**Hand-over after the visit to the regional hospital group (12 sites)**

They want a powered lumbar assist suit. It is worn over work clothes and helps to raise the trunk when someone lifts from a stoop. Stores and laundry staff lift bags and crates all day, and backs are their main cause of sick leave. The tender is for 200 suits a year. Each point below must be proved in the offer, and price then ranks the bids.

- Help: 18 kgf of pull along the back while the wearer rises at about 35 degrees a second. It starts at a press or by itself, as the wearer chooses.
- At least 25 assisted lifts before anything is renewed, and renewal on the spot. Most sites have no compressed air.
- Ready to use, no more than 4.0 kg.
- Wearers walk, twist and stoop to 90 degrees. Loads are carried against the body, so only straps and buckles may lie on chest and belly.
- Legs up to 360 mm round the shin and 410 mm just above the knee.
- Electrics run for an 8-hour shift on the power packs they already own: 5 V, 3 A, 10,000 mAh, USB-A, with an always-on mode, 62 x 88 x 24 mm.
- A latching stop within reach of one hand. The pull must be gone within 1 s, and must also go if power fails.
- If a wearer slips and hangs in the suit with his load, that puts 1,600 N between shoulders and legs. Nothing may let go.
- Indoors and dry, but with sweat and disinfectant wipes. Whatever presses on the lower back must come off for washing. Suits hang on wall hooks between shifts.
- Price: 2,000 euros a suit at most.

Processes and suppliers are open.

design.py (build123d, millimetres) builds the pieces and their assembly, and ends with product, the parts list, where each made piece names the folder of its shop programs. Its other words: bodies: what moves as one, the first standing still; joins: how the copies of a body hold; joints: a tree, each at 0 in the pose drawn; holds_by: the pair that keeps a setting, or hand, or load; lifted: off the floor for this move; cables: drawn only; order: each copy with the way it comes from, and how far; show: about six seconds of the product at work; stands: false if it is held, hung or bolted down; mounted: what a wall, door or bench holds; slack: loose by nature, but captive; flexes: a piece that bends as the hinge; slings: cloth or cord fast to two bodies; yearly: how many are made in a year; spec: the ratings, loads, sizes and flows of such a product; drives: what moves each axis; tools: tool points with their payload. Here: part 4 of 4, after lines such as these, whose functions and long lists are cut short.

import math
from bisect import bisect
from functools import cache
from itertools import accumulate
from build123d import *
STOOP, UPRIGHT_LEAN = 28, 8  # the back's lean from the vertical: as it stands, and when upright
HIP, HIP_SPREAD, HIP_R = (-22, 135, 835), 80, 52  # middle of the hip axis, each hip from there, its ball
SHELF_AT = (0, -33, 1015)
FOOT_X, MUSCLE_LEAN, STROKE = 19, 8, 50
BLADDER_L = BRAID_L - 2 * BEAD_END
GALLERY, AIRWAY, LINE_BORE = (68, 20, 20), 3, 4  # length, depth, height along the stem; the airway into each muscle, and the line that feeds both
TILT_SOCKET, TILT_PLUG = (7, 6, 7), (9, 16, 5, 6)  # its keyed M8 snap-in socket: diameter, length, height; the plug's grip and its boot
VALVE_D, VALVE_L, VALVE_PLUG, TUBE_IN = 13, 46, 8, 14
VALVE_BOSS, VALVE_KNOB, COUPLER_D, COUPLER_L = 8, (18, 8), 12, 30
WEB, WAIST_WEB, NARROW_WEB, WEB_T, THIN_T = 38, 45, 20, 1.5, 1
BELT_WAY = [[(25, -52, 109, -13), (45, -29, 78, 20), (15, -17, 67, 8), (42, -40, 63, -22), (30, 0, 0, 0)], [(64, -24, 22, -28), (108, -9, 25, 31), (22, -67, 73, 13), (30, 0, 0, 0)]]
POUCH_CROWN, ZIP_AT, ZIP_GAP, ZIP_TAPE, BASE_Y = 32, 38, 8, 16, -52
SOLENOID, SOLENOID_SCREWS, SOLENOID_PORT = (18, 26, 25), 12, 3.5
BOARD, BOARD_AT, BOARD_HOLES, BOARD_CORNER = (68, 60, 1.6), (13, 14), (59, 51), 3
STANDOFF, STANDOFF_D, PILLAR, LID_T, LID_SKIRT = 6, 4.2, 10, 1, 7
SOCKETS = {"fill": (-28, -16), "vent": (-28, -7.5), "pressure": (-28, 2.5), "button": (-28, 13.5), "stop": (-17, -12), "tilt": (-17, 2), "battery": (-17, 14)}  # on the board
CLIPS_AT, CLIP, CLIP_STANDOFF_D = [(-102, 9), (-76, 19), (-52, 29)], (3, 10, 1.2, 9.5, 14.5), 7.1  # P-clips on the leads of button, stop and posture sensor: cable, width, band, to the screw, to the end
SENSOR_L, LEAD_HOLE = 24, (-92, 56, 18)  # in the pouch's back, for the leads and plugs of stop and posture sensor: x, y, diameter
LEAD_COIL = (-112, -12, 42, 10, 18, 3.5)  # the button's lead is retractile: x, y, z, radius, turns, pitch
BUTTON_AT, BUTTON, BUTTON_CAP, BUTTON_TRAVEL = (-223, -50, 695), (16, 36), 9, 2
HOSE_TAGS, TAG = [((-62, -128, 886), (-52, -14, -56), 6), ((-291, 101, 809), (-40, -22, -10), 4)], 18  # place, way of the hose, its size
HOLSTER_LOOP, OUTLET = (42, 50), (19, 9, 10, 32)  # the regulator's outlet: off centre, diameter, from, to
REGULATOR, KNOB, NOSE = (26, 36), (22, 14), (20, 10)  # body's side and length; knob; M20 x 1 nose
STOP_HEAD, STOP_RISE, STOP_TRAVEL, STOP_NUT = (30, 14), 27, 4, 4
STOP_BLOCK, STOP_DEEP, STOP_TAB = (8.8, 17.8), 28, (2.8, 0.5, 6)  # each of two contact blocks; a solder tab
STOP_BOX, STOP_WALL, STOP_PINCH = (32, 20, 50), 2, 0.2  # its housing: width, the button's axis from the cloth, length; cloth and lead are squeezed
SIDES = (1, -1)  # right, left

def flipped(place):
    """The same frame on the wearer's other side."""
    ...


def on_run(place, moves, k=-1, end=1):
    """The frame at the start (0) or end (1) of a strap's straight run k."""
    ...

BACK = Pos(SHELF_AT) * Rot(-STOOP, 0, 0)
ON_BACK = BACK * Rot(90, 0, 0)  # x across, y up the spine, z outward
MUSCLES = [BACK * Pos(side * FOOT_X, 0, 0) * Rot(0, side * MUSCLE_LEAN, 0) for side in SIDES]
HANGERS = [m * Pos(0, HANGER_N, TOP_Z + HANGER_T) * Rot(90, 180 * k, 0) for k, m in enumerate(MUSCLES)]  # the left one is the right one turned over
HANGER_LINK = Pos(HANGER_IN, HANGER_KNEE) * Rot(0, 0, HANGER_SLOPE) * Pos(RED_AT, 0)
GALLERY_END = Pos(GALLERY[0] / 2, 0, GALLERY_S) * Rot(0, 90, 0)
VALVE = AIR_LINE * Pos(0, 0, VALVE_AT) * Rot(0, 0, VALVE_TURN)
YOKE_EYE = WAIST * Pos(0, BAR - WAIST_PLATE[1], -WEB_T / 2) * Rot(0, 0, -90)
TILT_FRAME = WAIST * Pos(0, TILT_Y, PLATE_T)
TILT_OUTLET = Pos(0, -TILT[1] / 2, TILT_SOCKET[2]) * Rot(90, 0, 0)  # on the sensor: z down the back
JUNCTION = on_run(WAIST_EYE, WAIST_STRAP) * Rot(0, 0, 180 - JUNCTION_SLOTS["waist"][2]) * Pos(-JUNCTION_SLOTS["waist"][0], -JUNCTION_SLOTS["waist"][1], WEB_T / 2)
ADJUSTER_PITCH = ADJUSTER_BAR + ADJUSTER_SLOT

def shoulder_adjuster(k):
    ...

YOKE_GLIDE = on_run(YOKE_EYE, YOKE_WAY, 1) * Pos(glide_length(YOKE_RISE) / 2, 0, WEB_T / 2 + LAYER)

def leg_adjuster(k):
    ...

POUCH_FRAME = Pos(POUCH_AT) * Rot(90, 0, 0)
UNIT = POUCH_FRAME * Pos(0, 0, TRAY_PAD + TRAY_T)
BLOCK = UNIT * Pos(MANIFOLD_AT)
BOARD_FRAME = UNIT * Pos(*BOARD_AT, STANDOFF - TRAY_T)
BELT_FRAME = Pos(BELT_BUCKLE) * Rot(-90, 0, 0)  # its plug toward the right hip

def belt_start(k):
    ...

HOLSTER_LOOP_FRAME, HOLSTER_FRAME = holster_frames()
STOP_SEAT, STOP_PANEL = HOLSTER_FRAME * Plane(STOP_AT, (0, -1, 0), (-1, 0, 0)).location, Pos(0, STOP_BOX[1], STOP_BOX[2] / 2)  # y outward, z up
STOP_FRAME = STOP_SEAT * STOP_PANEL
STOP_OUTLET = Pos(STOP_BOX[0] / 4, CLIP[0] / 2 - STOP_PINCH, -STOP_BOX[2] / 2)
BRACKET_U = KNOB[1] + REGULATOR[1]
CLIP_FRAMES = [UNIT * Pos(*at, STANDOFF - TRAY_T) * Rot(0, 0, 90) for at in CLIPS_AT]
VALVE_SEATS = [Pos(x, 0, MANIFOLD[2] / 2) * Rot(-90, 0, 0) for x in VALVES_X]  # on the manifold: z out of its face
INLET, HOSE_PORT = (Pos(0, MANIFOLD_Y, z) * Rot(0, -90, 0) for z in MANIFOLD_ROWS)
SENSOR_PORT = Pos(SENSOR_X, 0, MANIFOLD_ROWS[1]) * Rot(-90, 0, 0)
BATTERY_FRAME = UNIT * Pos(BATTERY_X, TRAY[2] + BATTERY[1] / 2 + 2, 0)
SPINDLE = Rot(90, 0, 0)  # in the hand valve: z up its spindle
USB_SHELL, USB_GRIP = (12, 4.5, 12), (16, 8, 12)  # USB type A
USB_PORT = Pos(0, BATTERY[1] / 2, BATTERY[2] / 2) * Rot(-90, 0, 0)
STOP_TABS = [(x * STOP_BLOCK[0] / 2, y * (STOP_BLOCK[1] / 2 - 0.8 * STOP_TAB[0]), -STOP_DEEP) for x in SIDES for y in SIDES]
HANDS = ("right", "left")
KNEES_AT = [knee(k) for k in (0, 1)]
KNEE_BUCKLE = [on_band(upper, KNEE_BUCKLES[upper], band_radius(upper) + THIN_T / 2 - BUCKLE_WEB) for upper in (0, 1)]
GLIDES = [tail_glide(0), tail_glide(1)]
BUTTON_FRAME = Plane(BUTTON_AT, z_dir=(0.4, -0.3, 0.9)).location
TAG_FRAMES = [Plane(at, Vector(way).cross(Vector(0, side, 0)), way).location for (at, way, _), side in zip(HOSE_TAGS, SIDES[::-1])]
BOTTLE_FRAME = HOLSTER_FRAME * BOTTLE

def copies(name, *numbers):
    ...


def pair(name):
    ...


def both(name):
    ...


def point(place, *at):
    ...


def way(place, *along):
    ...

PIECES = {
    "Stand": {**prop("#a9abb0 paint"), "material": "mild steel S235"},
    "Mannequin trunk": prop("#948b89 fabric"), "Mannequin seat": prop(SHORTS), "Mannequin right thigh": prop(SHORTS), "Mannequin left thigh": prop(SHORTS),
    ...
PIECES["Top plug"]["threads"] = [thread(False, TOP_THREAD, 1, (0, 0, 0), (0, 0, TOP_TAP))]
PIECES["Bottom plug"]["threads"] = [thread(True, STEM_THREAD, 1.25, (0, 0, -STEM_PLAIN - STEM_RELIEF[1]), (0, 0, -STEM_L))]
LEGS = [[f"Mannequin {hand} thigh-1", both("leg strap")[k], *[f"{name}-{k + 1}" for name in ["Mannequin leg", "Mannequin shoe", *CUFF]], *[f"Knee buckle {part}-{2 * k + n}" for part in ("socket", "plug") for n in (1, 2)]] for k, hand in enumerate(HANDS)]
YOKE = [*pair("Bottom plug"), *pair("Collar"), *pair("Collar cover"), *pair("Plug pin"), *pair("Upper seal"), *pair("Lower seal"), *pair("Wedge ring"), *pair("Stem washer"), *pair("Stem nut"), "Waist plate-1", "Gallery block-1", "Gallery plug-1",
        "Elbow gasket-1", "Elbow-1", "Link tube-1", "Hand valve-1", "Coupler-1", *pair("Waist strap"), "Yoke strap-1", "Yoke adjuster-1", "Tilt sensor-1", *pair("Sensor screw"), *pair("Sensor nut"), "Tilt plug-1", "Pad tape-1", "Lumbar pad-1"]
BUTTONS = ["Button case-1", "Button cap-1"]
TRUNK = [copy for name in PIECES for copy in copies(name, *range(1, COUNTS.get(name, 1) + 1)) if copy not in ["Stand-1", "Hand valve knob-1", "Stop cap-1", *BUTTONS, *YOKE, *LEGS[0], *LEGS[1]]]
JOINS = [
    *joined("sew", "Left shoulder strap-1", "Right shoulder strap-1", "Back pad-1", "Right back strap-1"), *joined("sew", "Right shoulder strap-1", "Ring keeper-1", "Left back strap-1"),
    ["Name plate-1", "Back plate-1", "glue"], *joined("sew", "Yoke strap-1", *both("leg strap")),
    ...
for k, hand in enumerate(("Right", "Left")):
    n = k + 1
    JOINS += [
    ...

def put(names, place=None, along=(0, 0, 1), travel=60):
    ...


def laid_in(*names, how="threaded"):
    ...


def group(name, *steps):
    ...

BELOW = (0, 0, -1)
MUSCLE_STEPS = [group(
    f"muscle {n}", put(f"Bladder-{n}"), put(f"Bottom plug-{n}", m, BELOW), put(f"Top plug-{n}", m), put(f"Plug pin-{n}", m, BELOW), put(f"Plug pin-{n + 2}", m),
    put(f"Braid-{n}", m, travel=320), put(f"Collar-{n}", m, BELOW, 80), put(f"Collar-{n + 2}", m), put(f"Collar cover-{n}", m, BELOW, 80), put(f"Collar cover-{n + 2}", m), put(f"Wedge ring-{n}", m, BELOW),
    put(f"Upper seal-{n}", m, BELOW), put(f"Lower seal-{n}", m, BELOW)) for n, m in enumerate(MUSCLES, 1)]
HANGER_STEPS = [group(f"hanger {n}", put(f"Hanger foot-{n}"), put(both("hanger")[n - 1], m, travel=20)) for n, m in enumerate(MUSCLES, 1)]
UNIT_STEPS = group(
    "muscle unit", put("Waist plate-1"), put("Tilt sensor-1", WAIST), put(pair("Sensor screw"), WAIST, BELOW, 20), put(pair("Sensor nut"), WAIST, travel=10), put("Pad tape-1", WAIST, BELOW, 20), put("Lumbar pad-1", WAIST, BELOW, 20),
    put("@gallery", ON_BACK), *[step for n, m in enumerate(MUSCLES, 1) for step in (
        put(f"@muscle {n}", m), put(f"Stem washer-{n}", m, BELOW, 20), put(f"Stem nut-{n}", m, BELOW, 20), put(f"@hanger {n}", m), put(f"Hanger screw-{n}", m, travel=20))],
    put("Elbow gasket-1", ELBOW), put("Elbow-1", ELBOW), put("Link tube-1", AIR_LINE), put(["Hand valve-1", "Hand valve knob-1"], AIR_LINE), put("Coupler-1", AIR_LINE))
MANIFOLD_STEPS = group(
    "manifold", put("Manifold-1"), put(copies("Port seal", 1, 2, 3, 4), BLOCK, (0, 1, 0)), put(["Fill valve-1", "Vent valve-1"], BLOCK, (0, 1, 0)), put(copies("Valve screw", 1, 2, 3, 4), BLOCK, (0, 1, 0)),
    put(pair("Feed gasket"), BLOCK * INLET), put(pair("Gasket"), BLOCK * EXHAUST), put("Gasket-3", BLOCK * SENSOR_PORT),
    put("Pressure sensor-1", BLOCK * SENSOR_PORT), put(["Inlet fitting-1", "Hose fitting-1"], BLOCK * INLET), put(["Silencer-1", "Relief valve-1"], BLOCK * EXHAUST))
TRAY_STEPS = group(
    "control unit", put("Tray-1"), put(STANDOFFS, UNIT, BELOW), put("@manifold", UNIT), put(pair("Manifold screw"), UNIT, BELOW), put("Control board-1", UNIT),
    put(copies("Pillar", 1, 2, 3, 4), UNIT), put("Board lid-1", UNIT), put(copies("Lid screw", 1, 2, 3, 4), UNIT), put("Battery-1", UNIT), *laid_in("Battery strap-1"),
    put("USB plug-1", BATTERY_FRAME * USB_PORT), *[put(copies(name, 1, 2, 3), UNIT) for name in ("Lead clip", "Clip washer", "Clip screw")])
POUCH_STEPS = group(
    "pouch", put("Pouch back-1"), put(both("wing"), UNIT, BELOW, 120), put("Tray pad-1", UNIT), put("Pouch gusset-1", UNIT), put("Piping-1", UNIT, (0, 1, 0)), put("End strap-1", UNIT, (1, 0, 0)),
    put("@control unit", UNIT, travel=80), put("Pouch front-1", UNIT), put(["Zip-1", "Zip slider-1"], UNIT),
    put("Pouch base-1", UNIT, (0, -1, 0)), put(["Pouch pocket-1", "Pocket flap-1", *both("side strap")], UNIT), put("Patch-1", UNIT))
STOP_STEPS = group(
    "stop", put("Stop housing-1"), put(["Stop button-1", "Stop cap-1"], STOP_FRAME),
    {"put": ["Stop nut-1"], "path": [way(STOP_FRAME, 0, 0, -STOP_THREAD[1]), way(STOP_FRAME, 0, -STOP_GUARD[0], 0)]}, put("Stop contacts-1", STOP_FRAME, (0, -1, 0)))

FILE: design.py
HOLSTER_STEPS = group(
    "holster", put("Holster back-1"), put(pair("Bracket spacer"), HOLSTER_FRAME), put("Bracket-1", HOLSTER_FRAME), put(pair("Bracket washer"), HOLSTER_FRAME, BELOW), put(pair("Bracket screw"), HOLSTER_FRAME, BELOW), put(pair("Bracket nut"), HOLSTER_FRAME, travel=10),
    put(["Regulator-1", "Regulator knob-1"], BOTTLE_FRAME, BELOW), put("Regulator nut-1", BOTTLE_FRAME), put("Holster shell-1", HOLSTER_FRAME, travel=120), *laid_in("Pull tab-1"),
    put("@stop", HOLSTER_FRAME), put("Stop cover-1", HOLSTER_FRAME, BELOW), put(pair("Stop screw"), HOLSTER_FRAME, BELOW, 20))
ORDER = [
    put(["Stand-1", *[copy for copy in TRUNK + LEGS[0] + LEGS[1] if copy.startswith("Mannequin")]]),
    *MUSCLE_STEPS, *HANGER_STEPS, group("gallery", put("Gallery block-1"), put("Gallery plug-1", BACK * GALLERY_END)), UNIT_STEPS,
    put("Back pad-1", ON_BACK), put(both("shoulder pad"), Pos(0, 0, 0), (0, 0.5, 1), 250), *[put(f"Shoulder adjuster-{k + 1}", shoulder_adjuster(k)) for k in (0, 1)],
    *[put(f"Adjuster-{k + 1}", GLIDES[k]) for k in (0, 1)], put("Right junction-1", JUNCTION), put("Left junction-1", flipped(JUNCTION)),
    *laid_in(*both("shoulder strap")[::-1], *pair("Wide keeper"), *copies("Narrow keeper", 1, 2, 3, 4), *both("back strap"), *both("underarm strap"), *both("hip tail")),
    put("Back plate-1", ON_BACK), put("D-ring-1", ON_BACK), *laid_in("Ring keeper-1"), put("Name plate-1", ON_BACK),
    put("@muscle unit", ON_BACK, travel=100), put("Yoke adjuster-1", YOKE_GLIDE), *laid_in(*pair("Red loop"), *pair("Waist strap"), "Yoke strap-1"),
]
for k, place in enumerate(KNEES_AT):
    n = k + 1
    ORDER += [put(f"Cuff left half-{n}", place, (0, 1, 0), 100), put(f"Cuff right half-{n}", place, (0, -1, 0), 100), put(f"Kneecap pad-{n}", place),
              put(f"Left stay-{n}", place, (0, 1, 0)), put(f"Right stay-{n}", place, (0, -1, 0)), *laid_in(f"Shin band-{n}", f"Thigh band-{n}", how="wound"),
              *[put([f"Knee buckle {part}-{2 * k + upper + 1}" for part in ("socket", "plug")], place * KNEE_BUCKLE[upper]) for upper in (0, 1)], put(f"Leg adjuster-{n}", leg_adjuster(k)),
              *laid_in(f"Shin strap-{n}", f"Thigh strap-{n}", f"Anchor strap-{n}", both("leg strap")[k], f"Tail keeper-{n}")]
ORDER += [
    MANIFOLD_STEPS, TRAY_STEPS, POUCH_STEPS, STOP_STEPS, HOLSTER_STEPS, put("@pouch", POUCH_FRAME, travel=150), put(["Belt buckle socket-1", "Belt buckle plug-1"], BELT_FRAME), *laid_in(*both("belt"), "Hang loop-1"),
    put("@holster", HOLSTER_FRAME, travel=100), *laid_in("Holster loop-1"), put(BUTTONS, BUTTON_FRAME, BELOW), put("Hose tag-1", TAG_FRAMES[0], travel=30), put("Tube tag-1", TAG_FRAMES[1], travel=30),
    put("Tilt plug-1", TILT_FRAME * TILT_OUTLET, travel=TILT_SOCKET[1] + 2), put("Cartridge-1", BOTTLE_FRAME, travel=160),
]


def lead(d, finish, *stations):
    """A cable through (frame, point, way) stations on the trunk; a fourth word names another body."""
    return {"d": d, "finish": finish, "through": [[on[0] if on else "trunk", point(place, *at), way(place, *along)] for place, at, along, *on in stations]}


def to_socket(name, pin=0, bend=12):
    """Down through the lid's window onto that socket of the board."""
    x, y = SOCKETS[name]
    return (BOARD_FRAME, (x - bend, y + bend / 3 + pin, BOARD[2] + PILLAR + 2 + bend), (1, -0.3, 0)), (BOARD_FRAME, (x, y + pin, BOARD[2] + 7), BELOW)


def through_clip(k):
    return [(CLIP_FRAMES[k], (0, side * (CLIP[1] / 2 + 1), CLIP[0] / 2 + CLIP[2]), (0, -1, 0)) for side in SIDES]


def spare_lead():
    """Lies coiled over the manifold. It is drawn out through the zip to take the button in the hand, and draws it back there when it is let go."""
    x, y, z, radius, turns, pitch = LEAD_COIL
    return [(UNIT * Pos(x + pitch * n / 4, y, z) * Rot(-90 * n, 0, 0), (0, 0, -radius), (pitch, -2 * math.pi * radius, 0)) for n in range(4 * turns - 1)]


def under_belt(run, end):
    """Along the left belt's lower edge, toward the pouch."""
    return on_run(belt_start(1), BELT_WAY[1], run, end), (0, HOLSTER_LOOP[0] / 2, -WEB_T / 2), (-1, 0, 0)


WORLD, OUT, IN = Pos(0, 0, 0), (0, 0, 1), BELOW
# Supply: one 5 V rail, 3 A, from the power bank through the USB lead, the board's 1.5 A fuse and a transistor that the main switch turns on.
# Fill and vent valve, 0.4 A each: a low-side driver with flyback diode, a red and a black wire each. Both are fed through the contact of the stop on the holster, by its two-core lead.
# Stopped or without power, the fill valve shuts and the vent valve opens, and the muscles let go. The vent valve is turned end for end, so that its inlet lies on their gallery.
# Pressure sensor: analogue, three cores. Posture sensor: I2C, four cores, with a pull-off plug between harness and pouch. Hand button: two cores. No two leads have the same plug.
# The pale supply tube is nylon 4 x 3, the black hose polyurethane 6 x 4.
CABLES = [
    lead(6, "black rubber", (BLOCK * HOSE_PORT, (0, 0, 5), OUT), (BLOCK * HOSE_PORT, (0, 0, 25), OUT), (POUCH_FRAME, (-138, -36, ZIP_AT), (-1, 0, 0.3)), (POUCH_FRAME, (-176, -18, 58), (0, 0.7, 0.7)),
         (POUCH_FRAME, (-110, 42, 88), (1, 0.8, 0.05)), *[(TAG_FRAMES[0], (0, 0, side * TAG / 2), IN) for side in SIDES], (VALVE, (0, 0, VALVE_L / 2 + COUPLER_L + 4), IN, "yoke"), (VALVE, (0, 0, VALVE_L / 2 + COUPLER_L - 7), IN, "yoke")),
    lead(4, "#ddd8c4 plastic", (BOTTLE_FRAME, (0, OUTLET[0], KNOB[1] + OUTLET[3] - 10), OUT), (BOTTLE_FRAME, (0, OUTLET[0] + 1, BRACKET_U + 6), OUT), (HOLSTER_FRAME, (120, 26, 20), (1, 0, 0)),
         (HOLSTER_FRAME, (190, 18, 24), (1, 0, 0.1)), (HOLSTER_FRAME, (208, 32, 38), (0, 1, 1)), (HOLSTER_FRAME, (188, 48, 50), (-1, 0.3, 0.2)), *[(TAG_FRAMES[1], (0, 0, side * TAG / 2), OUT) for side in SIDES[::-1]],
         (WORLD, (-322, 55, 772), (0.2, -1, -0.5)), (WORLD, (-268, -25, 745), (1, -1, -0.2)),
         (POUCH_FRAME, (-146, -24, ZIP_AT), (1, -0.1, -0.2)), (BLOCK * INLET, (0, 0, 23), IN), (BLOCK * INLET, (0, 0, 5), IN)),
    lead(3, "black rubber", (BUTTON_FRAME, (0, 0, BUTTON[1] - 1), OUT, "button"), (POUCH_FRAME, (-159, -19, 28), (0, 0.6, 0.8)), (POUCH_FRAME, (-147, -6, ZIP_AT), (1, 0.3, 0)), *spare_lead(),
         (UNIT, (-68, 10, 48), (-1, 0.2, -0.3)), (UNIT, (-108, 12, 32), (-1, 0, -0.3)), (UNIT, (-120, 10, 18), BELOW), *through_clip(0), (UNIT, (-68, 12, 27), (1, 0.2, 0.4)), *to_socket("button", bend=10)),
    lead(3, "black rubber", (STOP_FRAME * Pos(STOP_TABS[1]), (0, 0, 1 - STOP_TAB[2]), (0.3, -1, -1)), *[(STOP_SEAT * STOP_OUTLET, (0, 0, side * STOP_WALL), IN) for side in SIDES], (HOLSTER_FRAME, (130, -60, -3), (1, 0.6, -0.3)), under_belt(1, 0.85), under_belt(1, 0.35), under_belt(0, 0.6),
         (POUCH_FRAME, (-112, 58, -22), (0.7, -0.1, 0.7)), (POUCH_FRAME, (LEAD_HOLE[0] - 4, LEAD_HOLE[1] - 2, 0), (0, -0.2, 1)), (UNIT, (-96, 34, 12), (0, -1, -0.2)), *through_clip(1), (UNIT, (-46, 19, 19), (1, -0.1, 0.9)), *to_socket("stop", bend=14)),
    lead(3.5, "black rubber", (BATTERY_FRAME * USB_PORT, (-USB_GRIP[0] / 2 + 1, 0, 7), (-1, 0, 0)), (UNIT, (45, 51, 22), (-1, 0, 0.2)), (UNIT, (6, 40, 28), (-1, -1, 0)), to_socket("battery")[1]),
    *[lead(1.4, colour, (BLOCK * seat, (0, 2 * side, SOLENOID[2] + 2), OUT), (BLOCK * seat, (10, 2 * side, SOLENOID[2] + y), (1, 0, 0)), *to_socket(name, side, 10))
      for seat, name, y in zip(VALVE_SEATS, ("fill", "vent"), (15, 10)) for side, colour in zip(SIDES, ("red plastic", "black plastic"))],
    lead(2.5, "grey plastic", (BLOCK * SENSOR_PORT, (0, 0, SENSOR_L), OUT), (UNIT, (-23, 15, 22), (1, 0.6, 0)), to_socket("pressure")[1]),

    lead(3, "black rubber", (TILT_FRAME * TILT_OUTLET, (0, 0, TILT_PLUG[1] + TILT_PLUG[3] - 1), OUT, "yoke"), (YOKE_GLIDE, (ADJUSTER_PITCH, 0, 14), (1, 0, 0), "yoke"), (POUCH_FRAME, (30, 90, -7), (-0.15, -1, 0)),
         (POUCH_FRAME, (-20, 0, -10), (-0.6, -1, 0)), (POUCH_FRAME, (-80, 10, -14), (-0.2, 1, 0)), (POUCH_FRAME, (LEAD_HOLE[0] + 4, LEAD_HOLE[1], 0), OUT), (UNIT, (-78, 42, 13), (0.5, -1, -0.2)), *through_clip(2), (UNIT, (-30, 25, 22), (1, -0.3, 1)), *to_socket("tilt")),
]

PEAK, PROOF, PROOF_BAR = 1000, 1600, 5.5
product = {
    "name": "Gas-assisted lumbar assist suit",
    "yearly": 200,
    "pieces": PIECES,
    "bodies": {"stand": ["Stand-1"], "trunk": TRUNK, "right leg": LEGS[0], "left leg": LEGS[1], "yoke": YOKE, "knob": ["Hand valve knob-1"], "button": ["Button case-1"], "button cap": ["Button cap-1"], "stop cap": ["Stop cap-1"]},
    "joins": JOINS,
    "joints": [
        # The suit has no pivots: these three are the wearer's hips, which he moves and holds, a foot off the floor as he steps; twist and side bend are free
        # The leg straps are set to come taut 10 degrees on, and are let out 2.3 mm a degree for a deeper stoop; they are drawn at this one setting
        {"name": "stoop", "type": "hinge", "on": "stand", "moves": "trunk", "at": list(HIP), "axis": [-1, 0, 0], "range": [UPRIGHT_LEAN - STOOP, UPRIGHT_LEAN - STOOP + 90], "holds_by": "load"},
        *[{"name": f"{hand} hip", "type": "hinge", "on": "stand", "moves": f"{hand} leg", "at": list(HIP), "axis": [1, 0, 0], "range": [-35, 35], "holds_by": "load", "lifted": True} for hand in HANDS],
        # Nothing slides: both braids swell from 30 to 40 mm and shorten, and the side junctions ride up with the waist plate
        {"name": "stroke", "type": "slide", "on": "trunk", "moves": "yoke", "at": list(SHELF_AT), "axis": way(BACK, 0, 0, 1), "range": [0, STROKE], "flexes": "Bladder-1"},
        {"name": "hand valve", "type": "hinge", "on": "yoke", "moves": "knob", "at": point(VALVE), "axis": way(VALVE * SPINDLE, 0, 0, 1), "range": [0, 90], "holds_by": ["Hand valve-1", "Hand valve knob-1"]},
        {"name": "dangle", "type": "ball", "on": "trunk", "moves": "button", "at": point(BUTTON_FRAME, 0, 0, BUTTON[1]), "axis": way(BUTTON_FRAME, 0, 0, 1), "range": [-40, 40], "slack": True},
        {"name": "press", "type": "slide", "on": "button", "moves": "button cap", "at": list(BUTTON_AT), "axis": way(BUTTON_FRAME, 0, 0, 1), "range": [0, BUTTON_TRAVEL]},
        {"name": "stop", "type": "slide", "on": "trunk", "moves": "stop cap", "at": point(STOP_FRAME, 0, 0, STOP_RISE), "axis": way(STOP_FRAME, *BELOW), "range": [0, STOP_TRAVEL]},
    ],
    "slings": [*[[copy, "trunk", "yoke"] for copy in ["Bladder-2", *pair("Braid"), *pair("Waist strap")]], *[[f"{hand.title()} leg strap-1", "yoke", f"{hand} leg"] for hand in HANDS]],
    # At the regulator's 3 bar the pair pulls 870 N at full length, 530 N at half and 220 N at full stroke. Charged first and fed through the lift, it could keep 2.7 bar and a mean of 490 N at 80 mm/s; the board starts at 0.6 bar and reaches 2.2 at 35 mm of stroke.
    # The relief limits the pressure and the locked braid the length: at 3.3 bar and 5 mm over, the gas pulls 1040 N. From there the suit is a plain strap, and stops the stoop;
    # a wearer who hangs on it with his load puts in 1600 N, which it must be proved for, and which the shin straps' acetal buckles don't bear yet.
    "drives": [{"joint": "stroke", "by": ["Bladder-1", "Bottom plug-1"], "rated": 490, "peak": PEAK, "speed": 80}],
    "tools": [{"on": "Waist plate-1", "at": point(YOKE_EYE), "payload_kg": 18}],
    "cables": CABLES,
    "order": ORDER,
    "show": [{"move": {"stoop": 10}, "seconds": 1}, {"move": {"press": BUTTON_TRAVEL}, "seconds": 0.2}, {"move": {"press": 0}, "seconds": 0.5}, {"move": {"stoop": -12, "stroke": STROKE}, "seconds": 1.2},
             {"move": {"stoop": UPRIGHT_LEAN - STOOP, "stroke": 0}, "seconds": 1}, {"move": {"right hip": 18}, "seconds": 0.8}, {"move": {"right hip": 0, "left hip": 18}, "seconds": 0.8},
             {"move": {"stoop": 0, "left hip": 0}, "seconds": 1}],
    "stands": False, "mounted": ["Stand-1"],
    "spec": {"grams": 3600, "volts": 5, "run_hours": 8,
             "loads": [{"on": "Waist plate-1", "newtons": PROOF, "way": way(BACK, *BELOW), "at": point(YOKE_EYE)},
                       *[{"on": hanger, "newtons": PROOF / 2, "way": way(m, 0, 0, 1), "at": point(place * HANGER_LINK)} for hanger, m, place in zip(both("hanger"), MUSCLES, HANGERS)],
                       *[{"in": f"{name}-1", "bar": PROOF_BAR} for name in ("Manifold", "Gallery block")]],
             "flows": [{"of": "CO2", "bar": 3, "in": point(VALVE, 0, 0, VALVE_L / 2 + COUPLER_L - 10), "out": point(MUSCLES[0], 0, 0, BLADDER_L / 2), "open": {"hand valve": 0}, "shut": {"hand valve": 90}, "bore": AIRWAY}]},
}
